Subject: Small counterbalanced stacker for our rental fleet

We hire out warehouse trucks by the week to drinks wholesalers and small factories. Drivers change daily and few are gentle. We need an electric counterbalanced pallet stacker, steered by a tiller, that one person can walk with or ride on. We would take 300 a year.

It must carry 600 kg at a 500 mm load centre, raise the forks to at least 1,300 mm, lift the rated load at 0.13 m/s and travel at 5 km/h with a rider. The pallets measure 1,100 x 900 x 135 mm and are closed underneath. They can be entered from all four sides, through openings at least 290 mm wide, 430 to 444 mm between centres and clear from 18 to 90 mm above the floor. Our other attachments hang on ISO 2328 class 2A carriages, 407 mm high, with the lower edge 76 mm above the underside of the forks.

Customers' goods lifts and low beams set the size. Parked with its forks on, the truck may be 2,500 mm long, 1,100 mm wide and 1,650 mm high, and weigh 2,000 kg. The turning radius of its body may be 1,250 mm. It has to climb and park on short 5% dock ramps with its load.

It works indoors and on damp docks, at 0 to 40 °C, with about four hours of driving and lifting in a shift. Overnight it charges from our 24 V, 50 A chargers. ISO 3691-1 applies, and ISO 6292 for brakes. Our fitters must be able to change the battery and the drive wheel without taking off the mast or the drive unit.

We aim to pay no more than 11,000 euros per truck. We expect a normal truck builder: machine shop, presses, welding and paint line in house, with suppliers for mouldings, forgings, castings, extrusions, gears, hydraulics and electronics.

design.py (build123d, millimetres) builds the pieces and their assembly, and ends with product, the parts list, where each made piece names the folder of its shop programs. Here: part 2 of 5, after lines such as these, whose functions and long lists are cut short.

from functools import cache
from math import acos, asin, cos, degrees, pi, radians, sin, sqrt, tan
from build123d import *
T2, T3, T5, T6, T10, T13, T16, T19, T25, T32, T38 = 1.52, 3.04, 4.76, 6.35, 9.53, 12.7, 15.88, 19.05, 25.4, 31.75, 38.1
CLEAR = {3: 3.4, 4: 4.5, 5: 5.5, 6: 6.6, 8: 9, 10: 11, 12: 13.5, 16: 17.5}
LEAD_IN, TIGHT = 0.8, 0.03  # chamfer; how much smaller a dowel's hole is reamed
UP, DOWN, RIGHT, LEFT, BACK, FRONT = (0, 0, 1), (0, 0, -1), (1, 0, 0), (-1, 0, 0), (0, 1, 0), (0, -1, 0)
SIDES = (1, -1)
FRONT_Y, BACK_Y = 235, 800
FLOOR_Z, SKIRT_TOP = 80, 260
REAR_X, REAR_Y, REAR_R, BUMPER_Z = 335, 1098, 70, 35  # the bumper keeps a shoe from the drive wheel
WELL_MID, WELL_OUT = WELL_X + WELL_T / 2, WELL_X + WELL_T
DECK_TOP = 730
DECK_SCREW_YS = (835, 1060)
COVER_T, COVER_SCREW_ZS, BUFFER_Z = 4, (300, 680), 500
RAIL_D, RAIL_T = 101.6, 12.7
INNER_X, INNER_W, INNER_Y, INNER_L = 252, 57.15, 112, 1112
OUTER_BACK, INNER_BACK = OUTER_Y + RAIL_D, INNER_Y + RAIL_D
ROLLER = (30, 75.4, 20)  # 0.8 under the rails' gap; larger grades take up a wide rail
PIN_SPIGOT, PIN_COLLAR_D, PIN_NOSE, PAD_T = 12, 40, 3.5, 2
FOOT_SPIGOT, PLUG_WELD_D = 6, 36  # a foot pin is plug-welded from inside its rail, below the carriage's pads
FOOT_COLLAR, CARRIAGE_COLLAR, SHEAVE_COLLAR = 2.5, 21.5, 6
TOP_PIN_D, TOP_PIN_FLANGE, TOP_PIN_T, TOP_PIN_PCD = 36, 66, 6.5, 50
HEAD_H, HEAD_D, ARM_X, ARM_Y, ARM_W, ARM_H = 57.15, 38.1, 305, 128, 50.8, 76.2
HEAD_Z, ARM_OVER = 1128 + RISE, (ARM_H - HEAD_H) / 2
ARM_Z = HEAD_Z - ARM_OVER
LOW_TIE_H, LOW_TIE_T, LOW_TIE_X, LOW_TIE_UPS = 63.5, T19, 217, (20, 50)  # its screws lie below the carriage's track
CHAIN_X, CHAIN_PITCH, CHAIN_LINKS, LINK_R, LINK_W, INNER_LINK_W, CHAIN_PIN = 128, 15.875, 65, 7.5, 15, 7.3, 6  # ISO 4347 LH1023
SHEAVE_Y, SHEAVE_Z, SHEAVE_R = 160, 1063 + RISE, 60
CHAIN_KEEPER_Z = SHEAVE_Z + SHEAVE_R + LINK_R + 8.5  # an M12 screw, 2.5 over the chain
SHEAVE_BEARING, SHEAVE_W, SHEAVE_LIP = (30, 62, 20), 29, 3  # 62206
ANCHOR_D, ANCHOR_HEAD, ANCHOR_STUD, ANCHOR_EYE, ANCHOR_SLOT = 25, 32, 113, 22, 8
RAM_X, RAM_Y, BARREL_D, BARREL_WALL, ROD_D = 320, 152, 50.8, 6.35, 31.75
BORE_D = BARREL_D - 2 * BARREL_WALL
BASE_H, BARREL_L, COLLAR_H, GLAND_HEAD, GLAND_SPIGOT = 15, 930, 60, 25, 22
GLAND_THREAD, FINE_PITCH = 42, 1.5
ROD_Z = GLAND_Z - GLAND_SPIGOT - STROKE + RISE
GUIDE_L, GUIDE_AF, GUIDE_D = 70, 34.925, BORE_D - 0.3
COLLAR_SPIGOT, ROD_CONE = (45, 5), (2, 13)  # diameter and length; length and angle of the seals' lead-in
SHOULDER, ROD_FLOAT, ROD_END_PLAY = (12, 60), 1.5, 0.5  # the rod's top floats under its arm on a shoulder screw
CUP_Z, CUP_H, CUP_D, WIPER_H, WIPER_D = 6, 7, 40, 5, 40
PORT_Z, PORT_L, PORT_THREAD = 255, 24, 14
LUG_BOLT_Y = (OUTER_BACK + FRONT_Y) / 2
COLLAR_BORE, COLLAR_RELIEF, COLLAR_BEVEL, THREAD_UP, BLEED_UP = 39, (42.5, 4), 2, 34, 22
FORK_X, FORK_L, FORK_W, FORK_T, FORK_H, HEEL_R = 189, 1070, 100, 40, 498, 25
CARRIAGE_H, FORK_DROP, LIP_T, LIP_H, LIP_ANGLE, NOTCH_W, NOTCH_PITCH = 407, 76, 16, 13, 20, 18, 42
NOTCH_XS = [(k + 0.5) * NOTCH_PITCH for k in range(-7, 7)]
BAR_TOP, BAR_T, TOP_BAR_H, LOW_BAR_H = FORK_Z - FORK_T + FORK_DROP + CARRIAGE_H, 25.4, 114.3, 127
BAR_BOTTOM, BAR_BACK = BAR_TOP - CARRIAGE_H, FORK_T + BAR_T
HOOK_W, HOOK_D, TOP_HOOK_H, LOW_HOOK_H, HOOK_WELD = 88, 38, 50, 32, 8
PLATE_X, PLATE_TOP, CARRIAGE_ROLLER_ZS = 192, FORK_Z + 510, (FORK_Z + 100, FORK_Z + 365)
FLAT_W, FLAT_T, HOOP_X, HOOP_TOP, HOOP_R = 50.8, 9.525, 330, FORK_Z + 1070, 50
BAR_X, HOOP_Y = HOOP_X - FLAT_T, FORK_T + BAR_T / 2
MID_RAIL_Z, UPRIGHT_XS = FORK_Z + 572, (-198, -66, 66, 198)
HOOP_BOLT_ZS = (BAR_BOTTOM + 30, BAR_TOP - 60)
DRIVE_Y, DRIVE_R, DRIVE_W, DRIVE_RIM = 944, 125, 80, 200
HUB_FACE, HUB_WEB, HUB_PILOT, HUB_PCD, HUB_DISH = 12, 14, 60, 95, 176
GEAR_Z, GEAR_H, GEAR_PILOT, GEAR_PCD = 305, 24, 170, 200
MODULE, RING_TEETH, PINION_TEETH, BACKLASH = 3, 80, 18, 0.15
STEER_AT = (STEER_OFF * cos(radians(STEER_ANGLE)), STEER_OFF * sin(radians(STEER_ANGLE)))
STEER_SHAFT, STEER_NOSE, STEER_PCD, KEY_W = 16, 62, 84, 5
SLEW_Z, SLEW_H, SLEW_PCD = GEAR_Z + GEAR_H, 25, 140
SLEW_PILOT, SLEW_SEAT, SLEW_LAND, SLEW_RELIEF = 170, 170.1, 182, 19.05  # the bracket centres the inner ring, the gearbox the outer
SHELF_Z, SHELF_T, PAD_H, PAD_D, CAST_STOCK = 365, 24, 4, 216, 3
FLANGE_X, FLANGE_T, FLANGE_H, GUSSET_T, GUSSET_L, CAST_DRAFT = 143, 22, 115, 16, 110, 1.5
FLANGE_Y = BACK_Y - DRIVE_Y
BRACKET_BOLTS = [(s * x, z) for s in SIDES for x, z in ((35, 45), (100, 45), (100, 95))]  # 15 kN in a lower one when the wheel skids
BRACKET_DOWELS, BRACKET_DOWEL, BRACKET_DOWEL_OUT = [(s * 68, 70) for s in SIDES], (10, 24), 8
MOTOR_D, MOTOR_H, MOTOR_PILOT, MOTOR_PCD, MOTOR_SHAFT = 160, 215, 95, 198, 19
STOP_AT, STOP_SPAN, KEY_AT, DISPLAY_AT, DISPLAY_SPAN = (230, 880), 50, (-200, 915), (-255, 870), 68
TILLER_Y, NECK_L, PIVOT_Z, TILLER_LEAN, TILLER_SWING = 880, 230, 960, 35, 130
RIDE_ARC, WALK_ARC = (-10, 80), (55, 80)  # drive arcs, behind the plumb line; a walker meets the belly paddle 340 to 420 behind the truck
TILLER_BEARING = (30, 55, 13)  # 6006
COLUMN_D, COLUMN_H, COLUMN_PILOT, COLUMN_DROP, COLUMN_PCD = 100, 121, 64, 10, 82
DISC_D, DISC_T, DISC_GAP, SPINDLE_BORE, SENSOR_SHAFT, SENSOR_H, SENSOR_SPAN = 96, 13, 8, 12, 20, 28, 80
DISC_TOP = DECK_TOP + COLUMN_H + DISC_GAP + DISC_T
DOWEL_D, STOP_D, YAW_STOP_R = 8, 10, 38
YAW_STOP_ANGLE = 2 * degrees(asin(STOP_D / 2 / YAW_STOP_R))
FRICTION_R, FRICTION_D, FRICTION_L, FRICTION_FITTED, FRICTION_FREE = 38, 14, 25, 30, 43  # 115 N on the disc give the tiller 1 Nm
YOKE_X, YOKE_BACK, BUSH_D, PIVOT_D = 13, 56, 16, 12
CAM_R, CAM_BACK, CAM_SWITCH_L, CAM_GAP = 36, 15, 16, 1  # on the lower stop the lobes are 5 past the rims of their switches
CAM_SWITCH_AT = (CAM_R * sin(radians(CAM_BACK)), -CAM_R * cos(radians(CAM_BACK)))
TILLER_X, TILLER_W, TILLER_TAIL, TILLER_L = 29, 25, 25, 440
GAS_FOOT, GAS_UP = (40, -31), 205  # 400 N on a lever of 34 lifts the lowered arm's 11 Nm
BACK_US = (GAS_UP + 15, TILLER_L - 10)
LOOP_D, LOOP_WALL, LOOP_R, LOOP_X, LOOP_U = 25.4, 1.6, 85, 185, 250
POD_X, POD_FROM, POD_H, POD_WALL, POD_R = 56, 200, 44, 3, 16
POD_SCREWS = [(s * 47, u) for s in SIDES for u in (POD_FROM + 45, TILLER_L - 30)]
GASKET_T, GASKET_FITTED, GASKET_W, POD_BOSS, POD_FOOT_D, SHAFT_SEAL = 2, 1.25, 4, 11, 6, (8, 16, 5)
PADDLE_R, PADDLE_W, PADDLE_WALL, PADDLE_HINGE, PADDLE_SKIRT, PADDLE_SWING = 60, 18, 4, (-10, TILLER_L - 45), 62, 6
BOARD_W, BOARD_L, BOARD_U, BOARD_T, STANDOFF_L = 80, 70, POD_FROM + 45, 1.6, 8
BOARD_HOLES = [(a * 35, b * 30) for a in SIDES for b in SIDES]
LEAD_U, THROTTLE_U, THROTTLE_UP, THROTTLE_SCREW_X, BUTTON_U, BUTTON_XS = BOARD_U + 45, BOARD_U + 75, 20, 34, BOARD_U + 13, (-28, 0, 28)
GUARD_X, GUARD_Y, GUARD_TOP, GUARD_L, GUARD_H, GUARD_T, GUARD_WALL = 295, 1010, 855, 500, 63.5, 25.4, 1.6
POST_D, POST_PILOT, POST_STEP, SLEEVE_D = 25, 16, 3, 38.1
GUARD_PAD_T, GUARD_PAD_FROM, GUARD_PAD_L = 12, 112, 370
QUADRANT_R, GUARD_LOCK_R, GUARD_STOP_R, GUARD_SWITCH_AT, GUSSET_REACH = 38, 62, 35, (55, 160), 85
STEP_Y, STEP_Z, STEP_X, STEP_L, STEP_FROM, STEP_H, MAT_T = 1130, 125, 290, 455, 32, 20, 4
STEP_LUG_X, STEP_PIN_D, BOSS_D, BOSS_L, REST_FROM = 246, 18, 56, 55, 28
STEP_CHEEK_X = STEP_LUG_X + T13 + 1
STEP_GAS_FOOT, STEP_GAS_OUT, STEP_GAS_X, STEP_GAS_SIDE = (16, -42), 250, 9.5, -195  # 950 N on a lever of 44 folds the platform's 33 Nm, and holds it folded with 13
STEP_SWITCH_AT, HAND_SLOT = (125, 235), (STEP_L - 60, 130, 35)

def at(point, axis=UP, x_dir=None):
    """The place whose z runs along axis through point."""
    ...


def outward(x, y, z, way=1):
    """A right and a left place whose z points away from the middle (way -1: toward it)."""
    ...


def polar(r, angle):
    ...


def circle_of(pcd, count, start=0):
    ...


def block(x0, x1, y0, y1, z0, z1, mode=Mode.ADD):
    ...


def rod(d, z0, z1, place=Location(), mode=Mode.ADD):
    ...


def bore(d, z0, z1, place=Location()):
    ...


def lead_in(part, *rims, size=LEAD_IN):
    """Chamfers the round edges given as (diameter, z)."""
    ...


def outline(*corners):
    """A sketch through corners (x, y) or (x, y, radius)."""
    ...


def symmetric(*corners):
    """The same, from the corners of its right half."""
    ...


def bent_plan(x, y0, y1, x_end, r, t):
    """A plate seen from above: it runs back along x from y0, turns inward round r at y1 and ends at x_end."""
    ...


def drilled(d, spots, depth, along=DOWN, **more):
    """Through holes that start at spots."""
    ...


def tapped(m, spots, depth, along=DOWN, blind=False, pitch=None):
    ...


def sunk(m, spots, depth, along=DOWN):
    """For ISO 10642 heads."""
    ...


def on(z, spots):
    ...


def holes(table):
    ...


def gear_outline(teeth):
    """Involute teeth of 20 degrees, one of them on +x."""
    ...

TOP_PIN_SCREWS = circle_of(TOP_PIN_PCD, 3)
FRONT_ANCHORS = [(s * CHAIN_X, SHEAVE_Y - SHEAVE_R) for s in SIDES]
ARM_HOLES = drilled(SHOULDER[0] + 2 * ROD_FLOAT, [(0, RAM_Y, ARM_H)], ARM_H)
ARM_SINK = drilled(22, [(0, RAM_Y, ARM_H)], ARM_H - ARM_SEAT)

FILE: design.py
def make_head_arm(side=1):
    """Reaches forward outside the outer rail, over the ram. It stands out all round the beam's end for a closed 8 mm fillet: 35 MPa at relief pressure."""
    inside = ARM_X - RAM_X
    with BuildPart() as p:
        block(side * inside, side * (inside + ARM_W), ARM_Y, INNER_BACK + HEAD_D + ARM_OVER, 0, ARM_H)
        holes(ARM_HOLES + ARM_SINK)
    return p.part


def make_left_head_arm():
    return make_head_arm(-1)


LOW_TIE_MID = sum(LOW_TIE_UPS) / 2
LOW_TIE_HOLES = sunk(10, [(s * LOW_TIE_X, LOW_TIE_T, z - LOW_TIE_MID) for s in SIDES for z in LOW_TIE_UPS], LOW_TIE_T, FRONT)


def make_lower_tie():
    """Screwed on once the inner mast is in the outer."""
    with BuildPart() as p:
        block(-INNER_X + 2, INNER_X - 2, 0, LOW_TIE_T, -LOW_TIE_H / 2, LOW_TIE_H / 2)
        holes(LOW_TIE_HOLES)
    return p.part


SHEAVE_PLATE_HOLES = drilled(ROLLER[0], [(SHEAVE_Y, SHEAVE_Z, T19)], T19) + tapped(12, [(SHEAVE_Y, CHAIN_KEEPER_Z, T19)], T19)


def make_sheave_plate():
    y0, z0 = SHEAVE_Y - 32, SHEAVE_Z - 32
    with BuildPart() as p:
        extrude(outline((y0, z0, 30), (SHEAVE_Y + 28, z0, 25), (INNER_BACK, HEAD_Z - 15), (INNER_BACK, HEAD_Z + HEAD_H - 8), (y0, HEAD_Z + HEAD_H - 8, 40)), T19)
        holes(SHEAVE_PLATE_HOLES)
    return p.part


CLIP_30, CLIP_62, CRESCENT = (28.6, 1.6), (65, 2.15), (27, 1.6)  # grooves for DIN 471, DIN 472 and a crescent ring
PAD_HOLE, PAD_SHIM = (20, 10), (13, 19, 2)
PAD_IN = PAD_HOLE[1] - PAD_SHIM[2]
PAD_THREAD = tapped(6, [(0, 0, PAD_T)], PAD_T + PAD_IN)


def make_roller_pin(collar=FOOT_COLLAR, spigot=FOOT_SPIGOT, pad=True):
    """Spigot for the weld, collar, bearing seat, circlip groove and a hole for the thrust pad."""
    d, seat = ROLLER[0] + 0.01, collar + ROLLER[2]
    with BuildPart() as p:
        rod(ROLLER[0] - 0.1, -spigot, 0)
        rod(PIN_COLLAR_D, 0, collar)
        rod(d, collar, seat)
        rod(CLIP_30[0], seat, seat + CLIP_30[1])
        rod(d, seat + CLIP_30[1], seat + PIN_NOSE)
        lead_in(p, (ROLLER[0] - 0.1, -spigot), (d, seat + PIN_NOSE), size=0.5)
        if pad:
            bore(PAD_HOLE[0], seat + PIN_NOSE - PAD_HOLE[1], seat + PIN_NOSE)
    return p.part


def make_carriage_pin():
    return make_roller_pin(CARRIAGE_COLLAR, PIN_SPIGOT)


def make_sheave_pin():
    return make_roller_pin(SHEAVE_COLLAR, PIN_SPIGOT, pad=False)


TOP_PIN_SHOULDER = RAIL_T + FOOT_COLLAR
TOP_PIN_END = TOP_PIN_SHOULDER + ROLLER[2] + PIN_NOSE
TOP_PIN_SEAT = ROLLER[0] - 0.02  # g6 once plated
TOP_PIN_HOLES = sunk(6, on(-TOP_PIN_T, TOP_PIN_SCREWS), TOP_PIN_T, UP)


def make_top_pin():
    """Slides in from outside, greased, through the rail's web into the roller. The inner ring stands still under its load, between shoulder and clip."""
    d, seat = TOP_PIN_SEAT, TOP_PIN_SHOULDER + ROLLER[2]
    with BuildPart() as p:
        rod(TOP_PIN_FLANGE, -TOP_PIN_T, 0)
        rod(TOP_PIN_D - 0.04, 0, TOP_PIN_SHOULDER)
        rod(d, 0, seat)
        rod(CRESCENT[0], seat, seat + CRESCENT[1])
        rod(d, seat + CRESCENT[1], TOP_PIN_END)
        lead_in(p, (TOP_PIN_FLANGE, -TOP_PIN_T), (TOP_PIN_D - 0.04, TOP_PIN_SHOULDER), (d, TOP_PIN_END), size=0.5)
        bore(PAD_HOLE[0], TOP_PIN_END - PAD_HOLE[1], TOP_PIN_END)
        holes(TOP_PIN_HOLES)
    return p.part


def make_thrust_pad():
    """Pressed onto 1 to 4 mm of shims, chosen to leave 0.3 to the rail as welded or worn. A screw in its thread jacks it out."""
    d = PAD_HOLE[0] + 0.1
    with BuildPart() as p:
        rod(d, -PAD_IN, PAD_T)
        lead_in(p, (d, -PAD_IN), (d, PAD_T), size=0.5)
        holes(PAD_THREAD)
    return p.part


SHEAVE_MID = SHEAVE_LIP + SHEAVE_BEARING[2] / 2


def make_sheave():
    _, seat, width = SHEAVE_BEARING
    rim, tread, half = 2 * SHEAVE_R + 2, 2 * (SHEAVE_R - LINK_R), LINK_W / 2 + 1
    with BuildPart() as p:
        rod(rim, 0, SHEAVE_MID - half)
        rod(tread, 0, SHEAVE_W)
        rod(rim, SHEAVE_MID + half, SHEAVE_W)
        bore(seat - 7, 0, SHEAVE_LIP)
        bore(seat - 0.02, SHEAVE_LIP, SHEAVE_W)
        bore(CLIP_62[0], SHEAVE_LIP + width, SHEAVE_LIP + width + CLIP_62[1])
        lead_in(p, (rim, 0), (rim, SHEAVE_W), (seat - 0.02, SHEAVE_W))
    return p.part


ANCHOR_HOLES = drilled(CHAIN_PIN, [(ANCHOR_D / 2, 0, ANCHOR_EYE)], ANCHOR_D, LEFT, ream=True)
ANCHOR_SLOT_DEPTH = ANCHOR_HEAD - ANCHOR_EYE + LINK_R + 1.5


def anchor_blank():
    with BuildPart() as p:
        rod(16, -ANCHOR_STUD, 0)
        rod(ANCHOR_D, 0, ANCHOR_HEAD)
        lead_in(p, (16, -ANCHOR_STUD), (ANCHOR_D, ANCHOR_HEAD), size=1.3)
    return p.part


def make_chain_anchor():
    with BuildPart() as p:
        add(anchor_blank())
        block(-ANCHOR_SLOT / 2, ANCHOR_SLOT / 2, -ANCHOR_D, ANCHOR_D, ANCHOR_HEAD - ANCHOR_SLOT_DEPTH, ANCHOR_HEAD, Mode.SUBTRACT)
        holes(ANCHOR_HOLES)
    return p.part


# ================================================================ lift rams
BARREL_HOLES = drilled(12, [(0, BARREL_D / 2, PORT_Z - FLOOR_Z - BASE_H)], BARREL_WALL + 2, FRONT)
BARREL_SEAT = drilled(COLLAR_SPIGOT[0], [(0, 0, BARREL_L)], COLLAR_SPIGOT[1] + 0.5, blind=True)


def make_ram_barrel():
    """Cylinder tube, sold honed to H8. The ram is a plunger: oil fills the whole barrel and pushes on the rod's section."""
    floor, r = BARREL_L - BARREL_SEAT[0]["depth"], COLLAR_SPIGOT[0] / 2
    with BuildPart() as p:
        rod(BARREL_D, 0, BARREL_L)
        bore(BORE_D, 0, BARREL_L)
        holes(BARREL_HOLES + BARREL_SEAT)
        with Locations(at((0, 0, floor), DOWN)):
            Cone(r, 0, r * tan(radians(31)), align=(Align.CENTER, Align.CENTER, Align.MIN), mode=Mode.SUBTRACT)
    return p.part


def make_ram_base():
    """Its foot is turned down to clear the weld at the foot of the rail."""
    with BuildPart() as p:
        rod(BARREL_D - 14, 0, 8)
        rod(BARREL_D, 8, BASE_H)
        rod(BORE_D - 0.1, 8, BASE_H + 6)
        lead_in(p, (BARREL_D - 14, 0), (BORE_D - 0.1, BASE_H + 6))
    return p.part


SEAL_SEAT, SEAL_LAND = 43, 7
SEAT_UP = COLLAR_H - SEAL_LAND - 1
COLLAR_THREAD = tapped(GLAND_THREAD, [(0, 0, THREAD_UP)], SEAT_UP - THREAD_UP, UP, pitch=FINE_PITCH)
BLEED_HOLES = tapped(8, [(0, BARREL_D / 2, BLEED_UP)], BARREL_WALL + 1, FRONT, pitch=1)


def collar_blank():
    d, length = COLLAR_SPIGOT[0] - 0.05, COLLAR_SPIGOT[1]
    with BuildPart() as p:
        rod(d, -length, 0)
        rod(BARREL_D, 0, COLLAR_H)
        bore(COLLAR_BORE, -length, COLLAR_H)
        bore(COLLAR_RELIEF[0], THREAD_UP - COLLAR_RELIEF[1], THREAD_UP)
        bore(GLAND_THREAD - 1.08 * FINE_PITCH, THREAD_UP, SEAT_UP)
        bore(SEAL_SEAT, SEAT_UP, COLLAR_H)
        lead_in(p, (BARREL_D, 0), size=COLLAR_BEVEL)
        lead_in(p, (SEAL_SEAT, COLLAR_H))
        lead_in(p, (d, -length), size=0.4)
    return p.part


def make_ram_collar():
    """Its spigot centres it on the barrel's bore, and backs the weld. Thread and seal seat lie well above what the weld shrinks, and the bore there clears the guide."""
    with BuildPart() as p:
        add(collar_blank())
        holes(COLLAR_THREAD + BLEED_HOLES)
    return p.part


PORT_THREADS = tapped(PORT_THREAD, [(0, 0, PORT_L)], 14, blind=True, pitch=FINE_PITCH)


def make_ram_port():
    with BuildPart() as p:
        rod(11.9, -5, 0)
        rod(25, 0, PORT_L)
        lead_in(p, (11.9, -5), (25, PORT_L), size=0.5)
        holes(PORT_THREADS)
        bore(6, -5, PORT_L)
    return p.part


LUG_HALF, LUG_END = 17, FRONT_Y - RAM_Y - 1
LUG_HOLES = drilled(CLEAR[10], [(0, LUG_BOLT_Y - RAM_Y, T10)], T10)


def make_ram_lug():
    """Welded to the barrel below the guide's travel."""
    with BuildPart() as p:
        extrude(symmetric((LUG_HALF, 0), (LUG_HALF, LUG_END, 5)), T10)
        bore(BARREL_D, 0, T10)
        holes(LUG_HOLES)
    return p.part


def make_ram_steady():
    """Lies loosely round the barrel, so that no weld pulls the bore; it is open toward the rail."""
    with BuildPart() as p:
        extrude(symmetric((LUG_HALF, 0), (LUG_HALF, LUG_END, 5)), T10)
        rod(BARREL_D + 16, 0, T10)
        bore(BARREL_D + 1, 0, T10)
        block(-BARREL_D, -20, -BARREL_D, BARREL_D, 0, T10, Mode.SUBTRACT)
        holes(LUG_HOLES)
    return p.part


GLAND_RELIEF, O_RING, O_GROOVE, O_RING_DOWN = (39.6, SEAL_LAND + 3), (39, 2), (39.8, 2.7), 3.8
GLAND_SPANNER = [h for s in SIDES for h in drilled(5, [(s * BARREL_D / 2, 0, (CUP_Z + CUP_H + GLAND_HEAD - WIPER_H) / 2)], 4, (-s, 0, 0), blind=True)]  # for a hook spanner


def make_ram_gland():
    """Guides the rod and holds the U-cup and the wiper; an O-ring seals it in the collar."""
    guide = ROD_D + 0.1
    with BuildPart() as p:
        rod(GLAND_THREAD, -GLAND_SPIGOT, -GLAND_RELIEF[1])
        rod(GLAND_RELIEF[0], -GLAND_SPIGOT, 0)
        rod(O_GROOVE[0], -SEAL_LAND, 0)
        rod(SEAL_SEAT - 0.06, -SEAL_LAND, -O_RING_DOWN - O_GROOVE[1] / 2)
        rod(SEAL_SEAT - 0.06, O_GROOVE[1] / 2 - O_RING_DOWN, 0)
        rod(BARREL_D, 0, GLAND_HEAD)
        bore(guide, -GLAND_SPIGOT, GLAND_HEAD)
        bore(CUP_D, CUP_Z, CUP_Z + CUP_H)
        bore(WIPER_D, GLAND_HEAD - WIPER_H, GLAND_HEAD)
        lead_in(p, (GLAND_THREAD, -GLAND_SPIGOT), size=1)
        lead_in(p, (guide, -GLAND_SPIGOT), (WIPER_D, GLAND_HEAD), (BARREL_D, GLAND_HEAD), size=0.5)
        holes(GLAND_SPANNER)
    return p.part


ROD_L, ROD_TIP_R = ARM_Z - ROD_Z, ROD_D / 2 - ROD_CONE[0] * tan(radians(ROD_CONE[1]))
ROD_HOLES = tapped(10, [(0, 0, ROD_L)], 20, blind=True) + tapped(12, [(0, 0, 0)], 28, UP, blind=True)


def make_ram_rod():
    """The cone at its top leads the seals on."""
    r = ROD_D / 2
    with BuildPart() as p:
        revolve(Plane.XZ * outline((0, 0), (r, 0), (r, ROD_L - ROD_CONE[0]), (ROD_TIP_R, ROD_L), (0, ROD_L)), Axis.Z)
        holes(ROD_HOLES)
    return p.part


def make_ram_guide():
    """Turned from hexagon bar: oil passes its flats. It meets the gland at the end of the stroke."""
    with BuildPart() as p:
        rod(GUIDE_D, 0, GUIDE_L)
        bore(12.2, 0, GUIDE_L)
        lead_in(p, (GUIDE_D, 0), (GUIDE_D, GUIDE_L))
        with BuildSketch():
            RegularPolygon(GUIDE_AF / 2, 6, major_radius=False)
        extrude(amount=GUIDE_L, mode=Mode.INTERSECT)
    return p.part


# ================================================================ carriage
LIP_FOOT = LIP_T + LIP_H * tan(radians(LIP_ANGLE))


def bar_holes(down):
    return [h for s in SIDES for h in tapped(10, [(s * BAR_X, BAR_T / 2, -down)], 22, (-s, 0, 0), blind=True)]


TOP_BAR_HOLES, LOW_BAR_HOLES = bar_holes(BAR_TOP - HOOP_BOLT_ZS[1]), bar_holes(HOOP_BOLT_ZS[0] - BAR_BOTTOM)


def bar_section(height):
    """With the lip of ISO 2328 class 2 at z = 0; it is greased for the forks to slide."""
    return Plane.YZ * outline((0, 0), (0, -height), (BAR_T, -height), (BAR_T, -LIP_H), (LIP_FOOT, -LIP_H), (LIP_T, 0))


def make_top_bar():
    with BuildPart() as p:
        extrude(bar_section(TOP_BAR_H), BAR_X, both=True)
        for x in NOTCH_XS:
            block(x - NOTCH_W / 2, x + NOTCH_W / 2, 0, BAR_T, -LIP_H, 0, Mode.SUBTRACT)
        holes(TOP_BAR_HOLES)
    return p.part


def make_lower_bar():
    with BuildPart() as p:
        extrude(bar_section(LOW_BAR_H), BAR_X, both=True)
        holes(LOW_BAR_HOLES)
    return p.part


CARRIAGE_ROLLER_Y = INNER_Y + RAIL_D / 2
ROLLER_PLATE_HOLES = drilled(ROLLER[0], [(CARRIAGE_ROLLER_Y, z, T19) for z in CARRIAGE_ROLLER_ZS], T19)


def make_roller_plate():
    """Its front edge steps back for the fork's hook to slide past."""
    back, low, clear = CARRIAGE_ROLLER_Y + 35, BAR_BOTTOM + 25, FORK_T + HOOK_D + 6
    with BuildPart() as p:
        extrude(outline((BAR_BACK, low), (back, low, 25), (back, PLATE_TOP, 15), (CARRIAGE_ROLLER_Y, PLATE_TOP, 15), (clear, BAR_TOP), (clear, BAR_TOP - 22, 6), (BAR_BACK, BAR_TOP - 22)), T19)
        holes(ROLLER_PLATE_HOLES)
    return p.part


ANCHOR_BAR_W = 63.5
ANCHOR_BAR_HOLES = drilled(CLEAR[16], [(x, y - BAR_BACK, T25) for x, y in FRONT_ANCHORS], T25)


def make_anchor_bar():
    with BuildPart() as p:
        block(T19 - PLATE_X, PLATE_X - T19, 0, ANCHOR_BAR_W, 0, T25)
        holes(ANCHOR_BAR_HOLES)
    return p.part


HOOP_H = HOOP_TOP - BAR_BOTTOM
HOOP_HOLES = [h for s in SIDES for h in drilled(CLEAR[10], [(s * HOOP_X, 0, z - BAR_BOTTOM) for z in HOOP_BOLT_ZS], FLAT_T, (-s, 0, 0))]
UPRIGHT_L = HOOP_TOP - MID_RAIL_Z - 2 * FLAT_T


def make_backrest_hoop():
    with BuildPart() as p:
        extrude(Plane.XZ * bent_plan(HOOP_X, 0, HOOP_H, 0, HOOP_R + FLAT_T / 2, FLAT_T), FLAT_W / 2, both=True)
        mirror(about=Plane.YZ)
        holes(HOOP_HOLES)
    return p.part


def make_backrest_rail():
    with BuildPart() as p:
        block(-BAR_X, BAR_X, -FLAT_W / 2, FLAT_W / 2, 0, FLAT_T)
    return p.part


def make_backrest_upright():
    with BuildPart() as p:
        block(-FLAT_T / 2, FLAT_T / 2, -FLAT_W / 2, FLAT_W / 2, 0, UPRIGHT_L)
    return p.part


# ================================================================ drive unit, about the steering axis
MOTOR_SCREWS, SLEW_SCREWS, GEAR_SCREWS = circle_of(MOTOR_PCD, 4), circle_of(SLEW_PCD, 6), circle_of(GEAR_PCD, 8, 22.5)
STEER_SCREWS = [(STEER_AT[0] + x, STEER_AT[1] + y) for x, y in circle_of(STEER_PCD, 4, 45)]
PAD_TOP, SLEW_SINK = SHELF_T + PAD_H, (18, 11)
BRACKET_HOLES = tapped(8, on(PAD_TOP, MOTOR_SCREWS), PAD_TOP) + tapped(6, on(PAD_TOP, STEER_SCREWS), 14, blind=True) + drilled(CLEAR[10], on(PAD_TOP, SLEW_SCREWS), PAD_TOP)
TOOLING_HOLES = drilled(CLEAR[6], on(SHELF_T, [(102, -85), (-102, -85), (82, 84), (-125, 35)]), SHELF_T + CAST_STOCK)
FLANGE_FRONT = FLANGE_Y + FLANGE_T + 3
FLANGE_HOLES = tapped(12, [(x, FLANGE_Y, z) for x, z in BRACKET_BOLTS], FLANGE_T + 4, BACK)
FLANGE_DOWEL_HOLES = drilled(BRACKET_DOWEL[0] + 0.1, [(x, FLANGE_Y, z) for x, z in BRACKET_DOWELS], BRACKET_DOWEL_OUT + 3, BACK, blind=True)
STEER_FACE = 104


def bracket_casting():
    """As it leaves the sand: shelf, pads, flange and two gussets, drafted from the underside."""
    back, low, inset = FLANGE_Y - CAST_STOCK - 2, -CAST_STOCK, 5
    with BuildPart() as p:
        shelf = outline((FLANGE_X, back - 2 * inset, 4), (FLANGE_X, 30, 60), (40, FLANGE_X + 3, 60), (-FLANGE_X, FLANGE_X + 3, 14), (-FLANGE_X, back - 2 * inset, 4))
        extrude(Plane.XY.offset(low) * shelf, SHELF_T - low, taper=CAST_DRAFT)
        extrude(Plane.XY * symmetric((FLANGE_X - inset, back - inset, 5), (FLANGE_X - inset, FLANGE_FRONT + 1, 5)), FLANGE_H, taper=CAST_DRAFT)
        for s in SIDES:
            x = s * (FLANGE_X - GUSSET_T / 2 - 9)
            with BuildSketch(Plane.XY.offset(SHELF_T - 1)) as foot:
                with Locations((x, FLANGE_Y + (FLANGE_T + GUSSET_L) / 2 + 5)):
                    Rectangle(GUSSET_T, FLANGE_T + GUSSET_L)
            with BuildSketch(Plane.XY.offset(FLANGE_H - 4)) as tip:
                with Locations((x, FLANGE_Y + FLANGE_T / 2 + 3)):
                    Rectangle(GUSSET_T - 4, FLANGE_T - 4)
            loft(ruled=True)
        shelf_top = p.faces().filter_by(Plane.XY).filter_by_position(Axis.Z, SHELF_T - 0.1, SHELF_T + 0.1).sort_by(SortBy.AREA)[-1]
        fillet(shelf_top.inner_wires().edges(), 3)
        face = outline((back, low), (back + (FLANGE_H - low) * tan(radians(CAST_DRAFT)), FLANGE_H), (back - 20, FLANGE_H), (back - 20, low))
        extrude(Plane.YZ * face, FLANGE_X + 1, both=True, mode=Mode.SUBTRACT)
        with BuildSketch(Plane.XY.offset(SHELF_T - 1)):
            Circle(PAD_D / 2 + 1)
        extrude(amount=PAD_H + CAST_STOCK + 1, taper=20)
        with BuildSketch(Plane.XY.offset(SHELF_T - 1)):
            with Locations(STEER_AT):
                RectangleRounded(74, 74, 10)
        extrude(amount=PAD_H + CAST_STOCK + 1, taper=20)
        for spot, d in (((0, 0), MOTOR_PILOT), (STEER_AT, STEER_NOSE)):
            with BuildSketch(Plane.XY.offset(low)):
                with Locations(spot):
                    Circle(d / 2 - CAST_STOCK - 1.5)
            extrude(amount=PAD_TOP + 2 * CAST_STOCK, taper=-2, mode=Mode.SUBTRACT)
    return p.part


def make_drive_bracket():
    far = 2 * FLANGE_X
    with BuildPart() as p:
        add(bracket_casting())
        with BuildSketch():
            Circle(SLEW_LAND / 2 + SLEW_RELIEF)
            Circle(SLEW_LAND / 2, mode=Mode.SUBTRACT)
            Circle(SLEW_SEAT / 2)
        extrude(amount=-CAST_STOCK, mode=Mode.SUBTRACT)
        block(-far, far, -far, FLANGE_Y, -CAST_STOCK, FLANGE_H, Mode.SUBTRACT)
        for spot, d, face in (((0, 0), MOTOR_PILOT, PAD_D + 2), (STEER_AT, STEER_NOSE, STEER_FACE)):
            bore(d, -CAST_STOCK, PAD_TOP, Location(spot))
            bore(face, PAD_TOP, PAD_TOP + 2 * CAST_STOCK, Location(spot))
        holes(BRACKET_HOLES + FLANGE_HOLES + FLANGE_DOWEL_HOLES + TOOLING_HOLES + drilled(SLEW_SINK[0], on(PAD_TOP, SLEW_SCREWS), SLEW_SINK[1]))
    return p.part


RING_GEAR_HOLES = drilled(CLEAR[8], on(GEAR_H, GEAR_SCREWS), GEAR_H)


def gear_blank(teeth, hole):
    with BuildPart() as p:
        rod(MODULE * (teeth + 2), 0, GEAR_H)
        bore(hole, 0, GEAR_H)
        lead_in(p, (hole, 0), (hole, GEAR_H), size=0.5)
    return p.part


def make_ring_gear():
    with BuildPart() as p:
        extrude(gear_outline(RING_TEETH), GEAR_H)
        bore(GEAR_PILOT, 0, GEAR_H)
        lead_in(p, (GEAR_PILOT, 0), (GEAR_PILOT, GEAR_H), size=0.5)
        holes(RING_GEAR_HOLES)
    return p.part


KEYWAY_TO = STEER_SHAFT / 2 + 2.3  # DIN 6885, 5 x 5


def make_steering_pinion():
    with BuildPart() as p:
        extrude(gear_outline(PINION_TEETH), GEAR_H)
        bore(STEER_SHAFT, 0, GEAR_H)
        lead_in(p, (STEER_SHAFT, 0), (STEER_SHAFT, GEAR_H), size=0.5)
        block(0, KEYWAY_TO, -KEY_W / 2, KEY_W / 2, 0, GEAR_H, Mode.SUBTRACT)
    return p.part


HUB_SCREWS = circle_of(HUB_PCD, 6)
DRIVE_HUB_HOLES = drilled(CLEAR[10], on(HUB_FACE + HUB_WEB, HUB_SCREWS), HUB_WEB)


def make_drive_hub():
    """Dished, so that the tyre stands on the steering axis."""
    half, rim = DRIVE_W / 2, DRIVE_RIM
    with BuildPart() as p:
        rod(rim, -half, half)
        bore(HUB_DISH, -half, HUB_FACE)
        bore(HUB_DISH, HUB_FACE + HUB_WEB, half)
        bore(HUB_PILOT, -half, half)
        lead_in(p, *[(d, z) for d in (rim, HUB_DISH) for z in (-half, half)], (HUB_PILOT, HUB_FACE))
        holes(DRIVE_HUB_HOLES)
    return p.part


# ================================================================ deck and tiller
DECK_SCREWS = [(s * WELL_MID, y) for s in SIDES for y in DECK_SCREW_YS]
COLUMN_SCREWS = circle_of(COLUMN_PCD, 4, 45)
GUARD_STOP_ANGLE = 45
by_post = lambda r, angle: [(s * (GUARD_X + polar(r, angle)[0]), GUARD_Y + polar(r, angle)[1]) for s in SIDES]
POSTS, GUARD_STOPS, GUARD_SWITCHES = by_post(0, 0), by_post(GUARD_STOP_R, GUARD_STOP_ANGLE), by_post(*GUARD_SWITCH_AT)
GUARD_LOCK_HOLES = by_post(GUARD_LOCK_R, 270) + by_post(GUARD_LOCK_R, 180)  # folded and open
either_side = lambda spot, span: [(spot[0] + s * span / 2, spot[1]) for s in SIDES]
SENSOR_SCREWS, STOP_SCREWS, DISPLAY_SCREWS = either_side((0, TILLER_Y), SENSOR_SPAN), either_side(STOP_AT, STOP_SPAN), either_side(DISPLAY_AT, DISPLAY_SPAN)
DECK_HOLES = (sunk(8, on(T13, DECK_SCREWS), T13) + drilled(CLEAR[8], [(x, TILLER_Y + y, T13) for x, y in COLUMN_SCREWS], T13)
              + drilled(POST_PILOT, on(T13, POSTS), T13) + drilled(10.2, on(T13, GUARD_LOCK_HOLES), T13) + tapped(12, on(T13, GUARD_SWITCHES), T13, pitch=1) + tapped(8, on(T13, GUARD_STOPS), T13)
              + tapped(4, on(T13, SENSOR_SCREWS + DISPLAY_SCREWS), T13) + sunk(5, on(T13, STOP_SCREWS), T13) + tapped(20, on(T13, [KEY_AT]), T13, pitch=FINE_PITCH))


def make_deck():
    with BuildPart() as p:
        extrude(symmetric((REAR_X, BACK_Y + 0.5), (REAR_X, REAR_Y, REAR_R)), T13)
        for spot, d in (((0, TILLER_Y), COLUMN_PILOT + 0.5), (STOP_AT, 16), (DISPLAY_AT, 52.5)):
            bore(d, 0, T13, Location(spot))
        holes(DECK_HOLES)
    return p.part


YAW_STOPS = [polar(YAW_STOP_R, -90 + s * (90 + YAW_STOP_ANGLE)) for s in SIDES]
DOWEL_L, DOWEL_IN = 20, 13
FRICTION_DEPTH = FRICTION_FITTED + FRICTION_L - DISC_GAP
COLUMN_HOLES = tapped(8, on(0, COLUMN_SCREWS), 18, UP, blind=True) + drilled(STOP_D - TIGHT, on(COLUMN_H, YAW_STOPS), DOWEL_IN + 1, blind=True, ream=True)
FRICTION_HOLES = drilled(FRICTION_D, [(0, FRICTION_R, COLUMN_H)], FRICTION_DEPTH, blind=True)

def make_tiller_column():
    _, seat, width = TILLER_BEARING
    with BuildPart() as p:
        rod(COLUMN_PILOT, -COLUMN_DROP, 0)
        rod(COLUMN_D, 0, COLUMN_H)
        bore(seat - 6, -COLUMN_DROP, COLUMN_H)
        bore(seat - 0.01, -COLUMN_DROP, width - COLUMN_DROP)
        bore(seat - 0.01, COLUMN_H - width, COLUMN_H)
        lead_in(p, (COLUMN_PILOT, -COLUMN_DROP), (seat - 0.01, -COLUMN_DROP), (seat - 0.01, COLUMN_H))
        lead_in(p, (COLUMN_D, COLUMN_H), size=4)
        holes(COLUMN_HOLES + FRICTION_HOLES)
    return p.part


def make_friction_pad():
    """Rubs under the spindle's disc, so that the tiller keeps its angle."""
    d = FRICTION_D - 0.2
    with BuildPart() as p:
        rod(d, 0, FRICTION_L)
        lead_in(p, (d, 0), (d, FRICTION_L), size=0.5)
    return p.part


FRICTION_WIRE, FRICTION_OUTER, FRICTION_COILS = 1.8, FRICTION_D - 0.8, 8


def make_friction_spring():
    with BuildPart() as p:
        rod(FRICTION_OUTER, 0, FRICTION_FITTED)
        bore(FRICTION_OUTER - 2 * FRICTION_WIRE, 0, FRICTION_FITTED)
    return p.part


SPINDLE_CLIP = -COLUMN_DROP
SPINDLE_END = -T13 - SENSOR_H
SPINDLE_HOLES = drilled(STOP_D - TIGHT, [(0, -YAW_STOP_R, COLUMN_H + DISC_GAP + DISC_T)], DISC_T, ream=True)


def make_tiller_spindle():
    """Hollow for the tiller's lead; z = 0 is the top of the deck."""
    d, disc = TILLER_BEARING[0] + 0.01, COLUMN_H + DISC_GAP
    with BuildPart() as p:
        rod(SENSOR_SHAFT, SPINDLE_END, 0)
        rod(d, SPINDLE_CLIP - 4, SPINDLE_CLIP - CLIP_30[1])
        rod(CLIP_30[0], SPINDLE_CLIP - CLIP_30[1], SPINDLE_CLIP)
        rod(d, SPINDLE_CLIP, COLUMN_H)
        rod(36, COLUMN_H, disc)
        rod(DISC_D, disc, disc + DISC_T)
        bore(SPINDLE_BORE, SPINDLE_END, disc + DISC_T)
        lead_in(p, (SENSOR_SHAFT, SPINDLE_END), (d, SPINDLE_CLIP - 4), (DISC_D, disc + DISC_T))
        holes(SPINDLE_HOLES)
    return p.part


def make_tiller_neck():
    """Welded on the spindle's disc; the leads lie sunk in its slot."""
    half = DISC_D / 2 - 6
    with BuildPart() as p:
        extrude(symmetric((half, -half, half - 1), (half, 30, 100), (TILLER_X, NECK_L + YOKE_BACK + 6, 8)), T19)
        with BuildSketch():
            SlotCenterPoint((0, (NECK_L + CAM_SWITCH_AT[0]) / 2), (0, 0), 24)
        extrude(amount=T19, mode=Mode.SUBTRACT)
    return p.part


def on_web(u, tilt):
    """Where the inside of the arm's web lies, u from the pivot, with the arm tilted so far to the rear."""
    a, w = radians(tilt), TILLER_W - T3
    return u * sin(a) - w * cos(a), u * cos(a) + w * sin(a)


YOKE_FOOT = DISC_TOP + T19 - PIVOT_Z
YOKE_HOLES = (drilled(BUSH_D, [(0, 0, T10)], T10, ream=True) + drilled(DOWEL_D - TIGHT, [(*GAS_FOOT, T10)], T10, ream=True)
              + tapped(8, [(*CAM_SWITCH_AT, T10)], T10, pitch=1))


def make_yoke_cheek():
    """Its front and top edges stop the arm, upright and lowered."""
    up, down = -TILLER_LEAN, TILLER_SWING - TILLER_LEAN
    chin, nose, heel = on_web(-TILLER_TAIL - 3, up), on_web((TILLER_W - T3) * tan(radians(TILLER_SWING / 2)), up), on_web(YOKE_BACK - 2, down)
    with BuildPart() as p:
        extrude(outline(chin, (chin[0] - 12, YOKE_FOOT), (heel[0], YOKE_FOOT), (*heel, 4), (*nose, TILLER_W - 1)), T10)
        holes(YOKE_HOLES)
    return p.part


TILLER_BEND = (TILLER_X, -CAM_R - 10, TILLER_W, 0, 2 * T3, T3)
TILLER_HOLES = [h for d, spot in ((PIVOT_D, (0, 0)), (DOWEL_D, (0, GAS_UP)), (DOWEL_D, PADDLE_HINGE)) for h in drilled(d, [(TILLER_X, *spot)], 2 * TILLER_X, LEFT)]
LEAD_D, LEAD_CABLE = 14, 4.5


def tiller_flange(web, arc):
    """From the flange's edge to web; the lobe faces its switch through the arc in which the truck drives."""
    lobe = [polar(CAM_R + 5, -90 - CAM_BACK - a) for a in (arc[0], sum(arc) / 2, arc[1])]
    with BuildSketch() as s:
        add(outline((-TILLER_W, -TILLER_TAIL, 22), (web, -TILLER_TAIL), (web, TILLER_L), (-TILLER_W, TILLER_L, 8)))
        with BuildLine():
            ThreePointArc(*lobe)
            Polyline(lobe[2], (0, 0), lobe[0])
        make_face()
    return s.sketch


def make_tiller_arm():
    """A channel, open to the rear, that straddles the yoke; z runs along it from the pivot, y to the front. One flange has the walker's lobe, the other the rider's."""
    with BuildPart() as p:
        for s, arc in zip(SIDES, (WALK_ARC, RIDE_ARC)):
            extrude(Plane.YZ * tiller_flange(TILLER_W + 1, arc), TILLER_X + 1, dir=(s, 0, 0))
        with BuildSketch():
            add(bent_plan(*TILLER_BEND))
            mirror(about=Plane.YZ)
        extrude(amount=TILLER_L + 1, both=True, mode=Mode.INTERSECT)
        holes(TILLER_HOLES + drilled(LEAD_D, [(0, TILLER_W, LEAD_U)], T3, FRONT))
    return p.part


def make_tiller_back():
    """Closes the channel to a box between the grips."""
    with BuildPart() as p:
        block(2 - TILLER_X, TILLER_X - 2, *BACK_US, 0, T3)
    return p.part


LOOP_LEG = LOOP_X - LOOP_D / 2 - LOOP_R - TILLER_X


def make_grip_loop():
    with BuildPart() as p:
        with BuildLine() as path:
            Line((0, -LOOP_R), (LOOP_LEG, -LOOP_R))
            ThreePointArc((LOOP_LEG, -LOOP_R), (LOOP_LEG + LOOP_R, 0), (LOOP_LEG, LOOP_R))
            Line((LOOP_LEG, LOOP_R), (0, LOOP_R))
        with BuildSketch(Plane.YZ.shift_origin((0, -LOOP_R, 0))):
            Circle(LOOP_D / 2)
            Circle(LOOP_D / 2 - LOOP_WALL, mode=Mode.SUBTRACT)
        sweep(path=path.wire())
    return p.part


STANDOFFS = [(x, BOARD_U + y) for x, y in BOARD_HOLES]
THROTTLE_FOOT = 12
THROTTLE_SCREWS = either_side((0, THROTTLE_U + THROTTLE_FOOT), 2 * THROTTLE_SCREW_X)
HEAD_PLATE_HOLES = drilled(4.2, on(T3, STANDOFFS), T3, ream=True) + tapped(3, on(T3, THROTTLE_SCREWS), T3)
POD_L, POD_U, THROTTLE_Z = TILLER_L - POD_FROM, (TILLER_L + POD_FROM) / 2, T3 + THROTTLE_UP
BUTTON_D = 16


def make_head_plate():
    with BuildPart() as p:
        with BuildSketch():
            with Locations((0, POD_U)):
                RectangleRounded(2 * POD_X, POD_L, POD_R)
        extrude(amount=T3)
        holes(HEAD_PLATE_HOLES + drilled(4, on(T3, POD_SCREWS), T3) + drilled(LEAD_D, [(0, LEAD_U, T3)], T3))
    return p.part


def make_head_shell():
    """Its rim presses the gasket until four feet stand on the plate; a seal sits in each side wall."""
    rim, top = T3 + GASKET_FITTED, T3 + POD_H
    with BuildPart() as p:
        for wall, mode in ((0, Mode.ADD), (POD_WALL, Mode.SUBTRACT)):
            with BuildSketch(Plane.XY.offset(rim)):
                with Locations((0, POD_U)):
                    RectangleRounded(2 * (POD_X - wall), POD_L - 2 * wall, POD_R - wall)
            body = extrude(amount=top - rim - wall, mode=Mode.PRIVATE)
            add(body.chamfer(8 - wall * 0.6, None, body.edges().group_by(Axis.Z)[-1]), mode=mode)
        bosses = [(x / abs(x), abs(x) - POD_BOSS / 2, u, POD_BOSS) for x, u in POD_SCREWS] + [(s, POD_X - 9, THROTTLE_U, SHAFT_SEAL[1] + 8) for s in SIDES]
        for s, x, u, width in bosses:
            boss = outline((s * x, rim), (s * (POD_X - 1), rim), (s * (POD_X - 1), top - 8), (s * (POD_X - 8), top - 1), (s * x, top - 1))
            extrude(Plane.XZ.offset(-u) * boss, width / 2, both=True)
        for spot in POD_SCREWS:
            rod(POD_FOOT_D, T3, rim, Location(spot))
            bore(2.8, T3, T3 + 14, Location(spot))
        for x in BUTTON_XS:
            bore(BUTTON_D + 0.4, top - POD_WALL, top, Location((x, BUTTON_U)))
        bore(BUTTON_D + 0.4, 0, POD_WALL, at((0, TILLER_L, THROTTLE_Z), FRONT))
        for side in outward(POD_X, THROTTLE_U, THROTTLE_Z, -1):
            bore(SHAFT_SEAL[1], 0, SHAFT_SEAL[2], side)
            bore(SHAFT_SEAL[1] - 4, 0, POD_X, side)
    return p.part


def make_head_gasket():
    """Closed-cell EPDM, squeezed by a third; its ears seal round the screws."""
    with BuildPart() as p:
        with BuildSketch():
            with Locations((0, POD_U)):
                RectangleRounded(2 * POD_X, POD_L, POD_R)
                RectangleRounded(2 * (POD_X - GASKET_W), POD_L - 2 * GASKET_W, POD_R - GASKET_W, mode=Mode.SUBTRACT)
            with Locations(*POD_SCREWS):
                Rectangle(POD_BOSS + 2, POD_BOSS + 2)
                Circle(POD_FOOT_D / 2 + 0.2, mode=Mode.SUBTRACT)
        extrude(amount=GASKET_T)
    return p.part


PADDLE_X, PLUNGER_OUT = TILLER_X + 0.5 + PADDLE_WALL, 14


def make_belly_paddle():
    """Wraps the end of the arm, and is its rearmost point at each angle of the walker's arc. Pressed, its rim lands on the head."""
    back, low, inside = PADDLE_W - PADDLE_R, TILLER_L - PADDLE_SKIRT, PADDLE_X - PADDLE_WALL
    pressed_end = Location(PADDLE_HINGE, PADDLE_SWING) * Location((0, TILLER_L - PADDLE_HINGE[1])) * Rectangle(400, 200, align=(Align.CENTER, Align.MAX))
    with BuildPart() as p:
        for wall, half, mode in ((0, PADDLE_X, Mode.ADD), (PADDLE_WALL, inside, Mode.SUBTRACT)):
            with BuildSketch(Plane.YZ):
                with Locations((PADDLE_W, TILLER_L)):
                    Circle(PADDLE_R - wall)
                if wall:
                    add(outline((back + wall, low + PADDLE_WALL), (-TILLER_W - T3, low + PADDLE_WALL), (-TILLER_W - T3, low), (TILLER_W, low), (TILLER_W, TILLER_L), (back + wall, TILLER_L)))
                else:
                    add(pressed_end, mode=Mode.SUBTRACT)
                    add(outline((back, low, 3), (PADDLE_HINGE[0] + 14, low, 8), (PADDLE_W, TILLER_L + 5), (back, TILLER_L)))
            body = extrude(amount=half, both=True, mode=Mode.PRIVATE)
            if not wall:
                body = body.chamfer(2, None, [e for e in body.edges().filter_by(GeomType.CIRCLE) if e.radius > PADDLE_R - 1])
            add(body, mode=mode)
        with BuildSketch(Plane.YZ):
            with Locations((PADDLE_W, TILLER_L)):
                Circle(PADDLE_R - 1)
            with Locations((TILLER_W + THROTTLE_Z, TILLER_L + PLUNGER_OUT)):
                Rectangle(12, PADDLE_R, align=(Align.CENTER, Align.MIN), mode=Mode.INTERSECT)
        extrude(amount=inside, both=True)
        bore(DOWEL_D + 0.3, -PADDLE_X, PADDLE_X, at((0, *PADDLE_HINGE), RIGHT))
    return p.part


THROTTLE_SHAFT, THROTTLE_FLAT, WING_X, WING_SEAT, WING_SCREW, WING_L = SHAFT_SEAL[0], 3, POD_X + 1, 20, 24, 38
THROTTLE_AF, THROTTLE_HEX_X, THROTTLE_END = 9.525, POD_X - 8, WING_X + WING_SEAT
THROTTLE_THREADS = [h for s in SIDES for h in tapped(3, [(0, 0, s * THROTTLE_END)], 8, (0, 0, -s), blind=True)]


def throttle_blank():
    with BuildPart() as p:
        rod(THROTTLE_SHAFT, -THROTTLE_END, THROTTLE_END)
        lead_in(p, *[(THROTTLE_SHAFT, s * THROTTLE_END) for s in SIDES], size=0.5)
        hexagon(THROTTLE_AF, -THROTTLE_HEX_X, THROTTLE_HEX_X)
    return p.part


def make_throttle_shaft():
    """Turned from hexagon bar. It is pushed through the closed head and the sensor's rotor; the seals follow."""
    with BuildPart() as p:
        add(throttle_blank())
        for s in SIDES:
            block(-THROTTLE_SHAFT, THROTTLE_SHAFT, THROTTLE_FLAT, THROTTLE_SHAFT, s * POD_X, s * THROTTLE_END, Mode.SUBTRACT)
        holes(THROTTLE_THREADS)
    return p.part


def make_throttle_wing():
    with BuildPart() as p:
        rod(24, 0, 26)
        with BuildSketch():
            SlotOverall(60, 11, rotation=90)
        extrude(amount=WING_L)
        fillet(p.edges().group_by(Axis.Z)[-1], 4)
        with BuildSketch():
            Circle(THROTTLE_SHAFT / 2 + 0.15)
            with Locations((THROTTLE_FLAT + 0.1, 0)):
                Rectangle(THROTTLE_SHAFT, THROTTLE_SHAFT, align=(Align.MIN, Align.CENTER), mode=Mode.SUBTRACT)
        extrude(amount=WING_SEAT, mode=Mode.SUBTRACT)
        bore(CLEAR[3], WING_SEAT, WING_SCREW)
        bore(6.2, WING_SCREW, WING_L)
    return p.part


def make_tiller_board():
    with BuildPart() as p:
        Box(BOARD_W, BOARD_L, BOARD_T, align=(Align.CENTER, Align.CENTER, Align.MIN))
        holes(drilled(3.2, on(BOARD_T, BOARD_HOLES), BOARD_T))
    return p.part


def clevis_pin(d, grip, groove, head):
    """z = 0 under its head; the clip's groove begins at grip."""
    shank, end = d - 0.06, grip + groove[1] + 3
    with BuildPart() as p:
        rod(d + 2 * head, -head, 0)
        rod(shank, 0, grip)
        rod(groove[0], grip, grip + groove[1])
        rod(shank, grip + groove[1], end)
        lead_in(p, (d + 2 * head, -head), (shank, end), size=0.5)
    return p.part


TILLER_GRIP, E_CLIP_12, E_CLIP_10, E_CLIP_7 = 2 * TILLER_X + 0.4, (12, 1.35), (10, 1.3), (7, 0.95)  # DIN 6799 grooves
STEP_GRIP = 2 * T13 + 1 + BOSS_L + 1


def make_tiller_pin():
    return clevis_pin(PIVOT_D, TILLER_GRIP, E_CLIP_10, 3)


def make_spring_pin():
    return clevis_pin(DOWEL_D, TILLER_GRIP, E_CLIP_7, 2)


PADDLE_GRIP, STEP_GAS_GRIP = 2 * PADDLE_X + 0.6, 2 * (STEP_GAS_X + T6) + 0.4


def make_paddle_pin():
    return clevis_pin(DOWEL_D, PADDLE_GRIP, E_CLIP_7, 2)


def make_platform_spring_pin():
    return clevis_pin(DOWEL_D, STEP_GAS_GRIP, E_CLIP_7, 2)


def make_platform_pin():
    return clevis_pin(STEP_PIN_D, STEP_GRIP, E_CLIP_12, 4)


# ================================================================ side guards and platform
SLEEVE_L = GUARD_TOP - DECK_TOP - POST_STEP - 3
POST_TOP, POST_FOOT = POST_STEP + SLEEVE_L + 0.3, 1 - T13
POST_HOLES = tapped(10, [(0, 0, POST_TOP)], 22, blind=True) + tapped(10, [(0, 0, POST_FOOT)], 26, UP, blind=True)


def make_guard_post():
    with BuildPart() as p:
        rod(POST_PILOT - 0.05, POST_FOOT, 0)
        rod(37, 0, POST_STEP)
        rod(POST_D - 0.08, POST_STEP, POST_TOP)
        lead_in(p, (POST_PILOT - 0.05, POST_FOOT), (POST_D - 0.08, POST_TOP))
        holes(POST_HOLES)
    return p.part


SLEEVE_HOLES = drilled(POST_D, [(0, 0, 0)], SLEEVE_L, UP, ream=True)


def make_guard_sleeve():
    with BuildPart() as p:
        rod(SLEEVE_D, 0, SLEEVE_L)
        holes(SLEEVE_HOLES)
        lead_in(p, (POST_D, 0), (SLEEVE_D, SLEEVE_L))
    return p.part


QUADRANT_HOLES = tapped(16, [(*polar(GUARD_LOCK_R, 270), T13)], T13, pitch=FINE_PITCH)


def make_guard_quadrant():
    """Its lobe carries the index bolt and covers the switch when the guard is open; its notch ends on the stop screw's head."""
    tip = GUARD_LOCK_R + 17
    with BuildPart() as p:
        with BuildSketch():
            Circle(QUADRANT_R)
            add(outline((-30, 0), (-30, -GUARD_LOCK_R, 15), (-10, -tip, 15), (17, -tip, 15), (17, -40), (30, 0)))
            Circle(SLEEVE_D / 2 + 0.1, mode=Mode.SUBTRACT)
            SlotArc(CenterArc((0, 0), GUARD_STOP_R, GUARD_STOP_ANGLE + 0.5, 89), 13.6, mode=Mode.SUBTRACT)
        extrude(amount=T13)
        holes(QUADRANT_HOLES)
    return p.part


def make_guard_gusset():
    """Under the arm; it carries a push on the arm round the sleeve."""
    r, near, far = SLEEVE_D / 2 + 7, SLEEVE_D / 2 + 2, SLEEVE_D / 2 + GUARD_T - 2
    with BuildPart() as p:
        extrude(outline((r, far, 5), (-GUSSET_REACH, far, 5), (-GUSSET_REACH, near, 5), (-20, -r, r - 4), (r, -r, r - 4)), T6)
        bore(SLEEVE_D + 0.2, 0, T6)
    return p.part


GUARD_CORNER = 3


def make_guard_arm():
    with BuildPart() as p:
        with BuildSketch():
            RectangleRounded(GUARD_H, GUARD_T, GUARD_CORNER)
            RectangleRounded(GUARD_H - 2 * GUARD_WALL, GUARD_T - 2 * GUARD_WALL, GUARD_CORNER - GUARD_WALL, mode=Mode.SUBTRACT)
        extrude(amount=GUARD_L)
    return p.part


def make_guard_pad():
    """A sleeve of sponge rubber, glued on the arm."""
    with BuildPart() as p:
        with BuildSketch():
            RectangleRounded(GUARD_H + 2 * GUARD_PAD_T, GUARD_T + 2 * GUARD_PAD_T, GUARD_CORNER + GUARD_PAD_T)
            RectangleRounded(GUARD_H, GUARD_T, GUARD_CORNER, mode=Mode.SUBTRACT)
        extrude(amount=GUARD_PAD_L)
    return p.part


STEP_BEND = (STEP_H + T5, STEP_FROM, STEP_L, -12, 2 * T5 + 1, T5)
STEP_LUG_HOLES = drilled(STEP_PIN_D, [(STEP_Y, STEP_Z, T13)], T13)
STEP_CHEEK_HOLES = drilled(STEP_PIN_D + 0.5, [(0, 0, T13)], T13)
STEP_TOOLING = [(s * (STEP_CHEEK_X + T13 / 2), y) for s in SIDES for y in (90, 390)]  # for the mill's screws; cheeks and mat cover them
REST_Z, REST_X = STEP_Z - STEP_H - T25, STEP_CHEEK_X + T13


def hand_slot():
    y, length, width = HAND_SLOT
    with BuildSketch() as s:
        with Locations((0, y)):
            SlotOverall(length, width)
    return s.sketch


def make_platform():
    """Drawn lowered: y runs to the rear from the pivot. Its rear edge is folded down."""
    with BuildPart() as p:
        extrude(Plane((0, 0, 0), x_dir=UP, z_dir=LEFT) * bent_plan(*STEP_BEND), STEP_X, both=True)
        extrude(hand_slot(), STEP_H + T5, mode=Mode.SUBTRACT)
        holes(drilled(CLEAR[6], on(STEP_H + T5, STEP_TOOLING), T5))
    return p.part


def make_platform_cheek():
    with BuildPart() as p:
        end = STEP_L - 15
        extrude(outline((-STEP_H, -STEP_H, STEP_H - 2), (150, -STEP_H), (end, 0), (end, STEP_H), (-STEP_H, STEP_H, STEP_H - 2)), T13)
        holes(STEP_CHEEK_HOLES)
    return p.part


def make_platform_boss():
    with BuildPart() as p:
        rod(BOSS_D, 0, BOSS_L)
        bore(STEP_PIN_D + 0.5, 0, BOSS_L)
        lead_in(p, (STEP_PIN_D + 0.5, BOSS_L))
        lead_in(p, (BOSS_D, BOSS_L), size=4)
    return p.part


def make_platform_lug():
    end = STEP_Y + REST_FROM
    with BuildPart() as p:
        extrude(outline((REAR_Y, REST_Z), (end, REST_Z), (end, STEP_Z + REST_FROM, REST_FROM), (REAR_Y, STEP_Z + REST_FROM)), T13)
        holes(STEP_LUG_HOLES)
    return p.part


def make_rest_bar():
    """A cheek of the lowered platform lies on it."""
    with BuildPart() as p:
        block(-T25, T25, 0, T19, 0, T25)
    return p.part


GAS_EYE_R = 13
SPRING_LUG_HOLES = drilled(DOWEL_D + 0.2, [(*STEP_GAS_FOOT, T6)], T6)
SPRING_EAR_HOLES = drilled(DOWEL_D + 0.2, [(STEP_GAS_OUT, 0, T6)], T6)


def make_spring_lug():
    """Two of them on the bumper hold the foot of the platform's gas spring."""
    (y, z), root = STEP_GAS_FOOT, REAR_Y - STEP_Y
    with BuildPart() as p:
        extrude(outline((root, z - 25), (y + GAS_EYE_R, z - GAS_EYE_R, 10), (y + GAS_EYE_R, z + GAS_EYE_R, 10), (root, z + 25)), T6)
        holes(SPRING_LUG_HOLES)
    return p.part


def make_spring_ear():
    """Two of them under the platform hold the head of its gas spring."""
    with BuildPart() as p:
        extrude(Pos(STEP_GAS_OUT, 0) * symmetric((GAS_EYE_R, -GAS_EYE_R, 10), (30, STEP_H)), T6)
        holes(SPRING_EAR_HOLES)
    return p.part


def make_platform_mat():
    """The buffers and the switch reach the plate through its holes."""
    with BuildPart() as p:
        extrude(symmetric((STEP_X - 10, STEP_FROM + 10, 15), (STEP_X - 10, STEP_L - 15, 15)), MAT_T)
        for x, z in [(s * WELL_MID, BUFFER_Z) for s in SIDES] + [STEP_SWITCH_AT]:
            bore(36, 0, MAT_T, Location((x, z - STEP_Z)))
        extrude(hand_slot(), MAT_T, mode=Mode.SUBTRACT)
    return p.part


# ================================================================ standard parts
def hexagon(across, z0, z1, mode=Mode.ADD):
    with BuildSketch(Plane.XY.offset(z0)) as s:
        RegularPolygon(across / 2, 6, major_radius=False)
    extrude(s.sketch, z1 - z0, dir=UP, mode=mode)


FLATS, SOCKET = {8: 13, 10: 16, 12: 18, 16: 24}, {3: 2.5, 4: 3, 5: 4, 6: 5, 8: 6, 10: 8, 12: 10, 16: 14}


@cache
def make_screw(standard):
    kind, size = standard.split()
    m, length = (float(v) for v in size.lstrip("M").split("x"))
    with BuildPart() as p:
        rod(m, -length, 0)
        if kind == "ISO4762":
            rod({3: 5.5, 4: 7, 5: 8.5, 6: 10, 8: 13, 10: 16, 12: 18, 16: 24}[m], 0, m)
            hexagon(SOCKET[m], 0.45 * m, m, Mode.SUBTRACT)
        elif kind == "ISO4017":
            hexagon(FLATS[m], 0, 0.625 * m)
        elif kind == "ISO7379":
            rod(SHOULDER[0], -SHOULDER[1], 0)
            rod(18, 0, 9)
            hexagon(6, 4, 9, Mode.SUBTRACT)
        elif kind == "DIN653":
            rod(4 * m, 0, 5)
            lead_in(p, (4 * m, 5), size=0.5)
        elif kind == "ISO10642":
            with Locations((0, 0, -0.31 * m)):
                Cone(m / 2, 1.12 * m, 0.62 * m)
            hexagon(0.65 * m, -0.35 * m, 0, Mode.SUBTRACT)
        else:
            d, h = (1.75 * m, 0.55 * m) if kind == "ISO7380" else (1.87 * m, 0.8 * m)
            rod(d, 0, h)
            fillet(p.edges().group_by(Axis.Z)[-1], 0.45 * m)
            hexagon(0.6 * m, 0.2 * m, h, Mode.SUBTRACT)
    return p.part


@cache
def make_nut(m, h, across=None):
    with BuildPart() as p:
        hexagon(across or FLATS[m], 0, h)
        bore(m, 0, h)
    return p.part


@cache
def make_ring(inside, outside, h):
    """Washers, bearing rings, seals and standoffs."""
    with BuildPart() as p:
        rod(outside, 0, h)
        bore(inside, 0, h)
    return p.part


def inner_ring(d, outside, width):
    return make_ring(d, d + 0.32 * (outside - d), width)


def outer_ring(d, outside, width):
    return make_ring(d + 0.32 * (outside - d) + 0.6, outside, width)
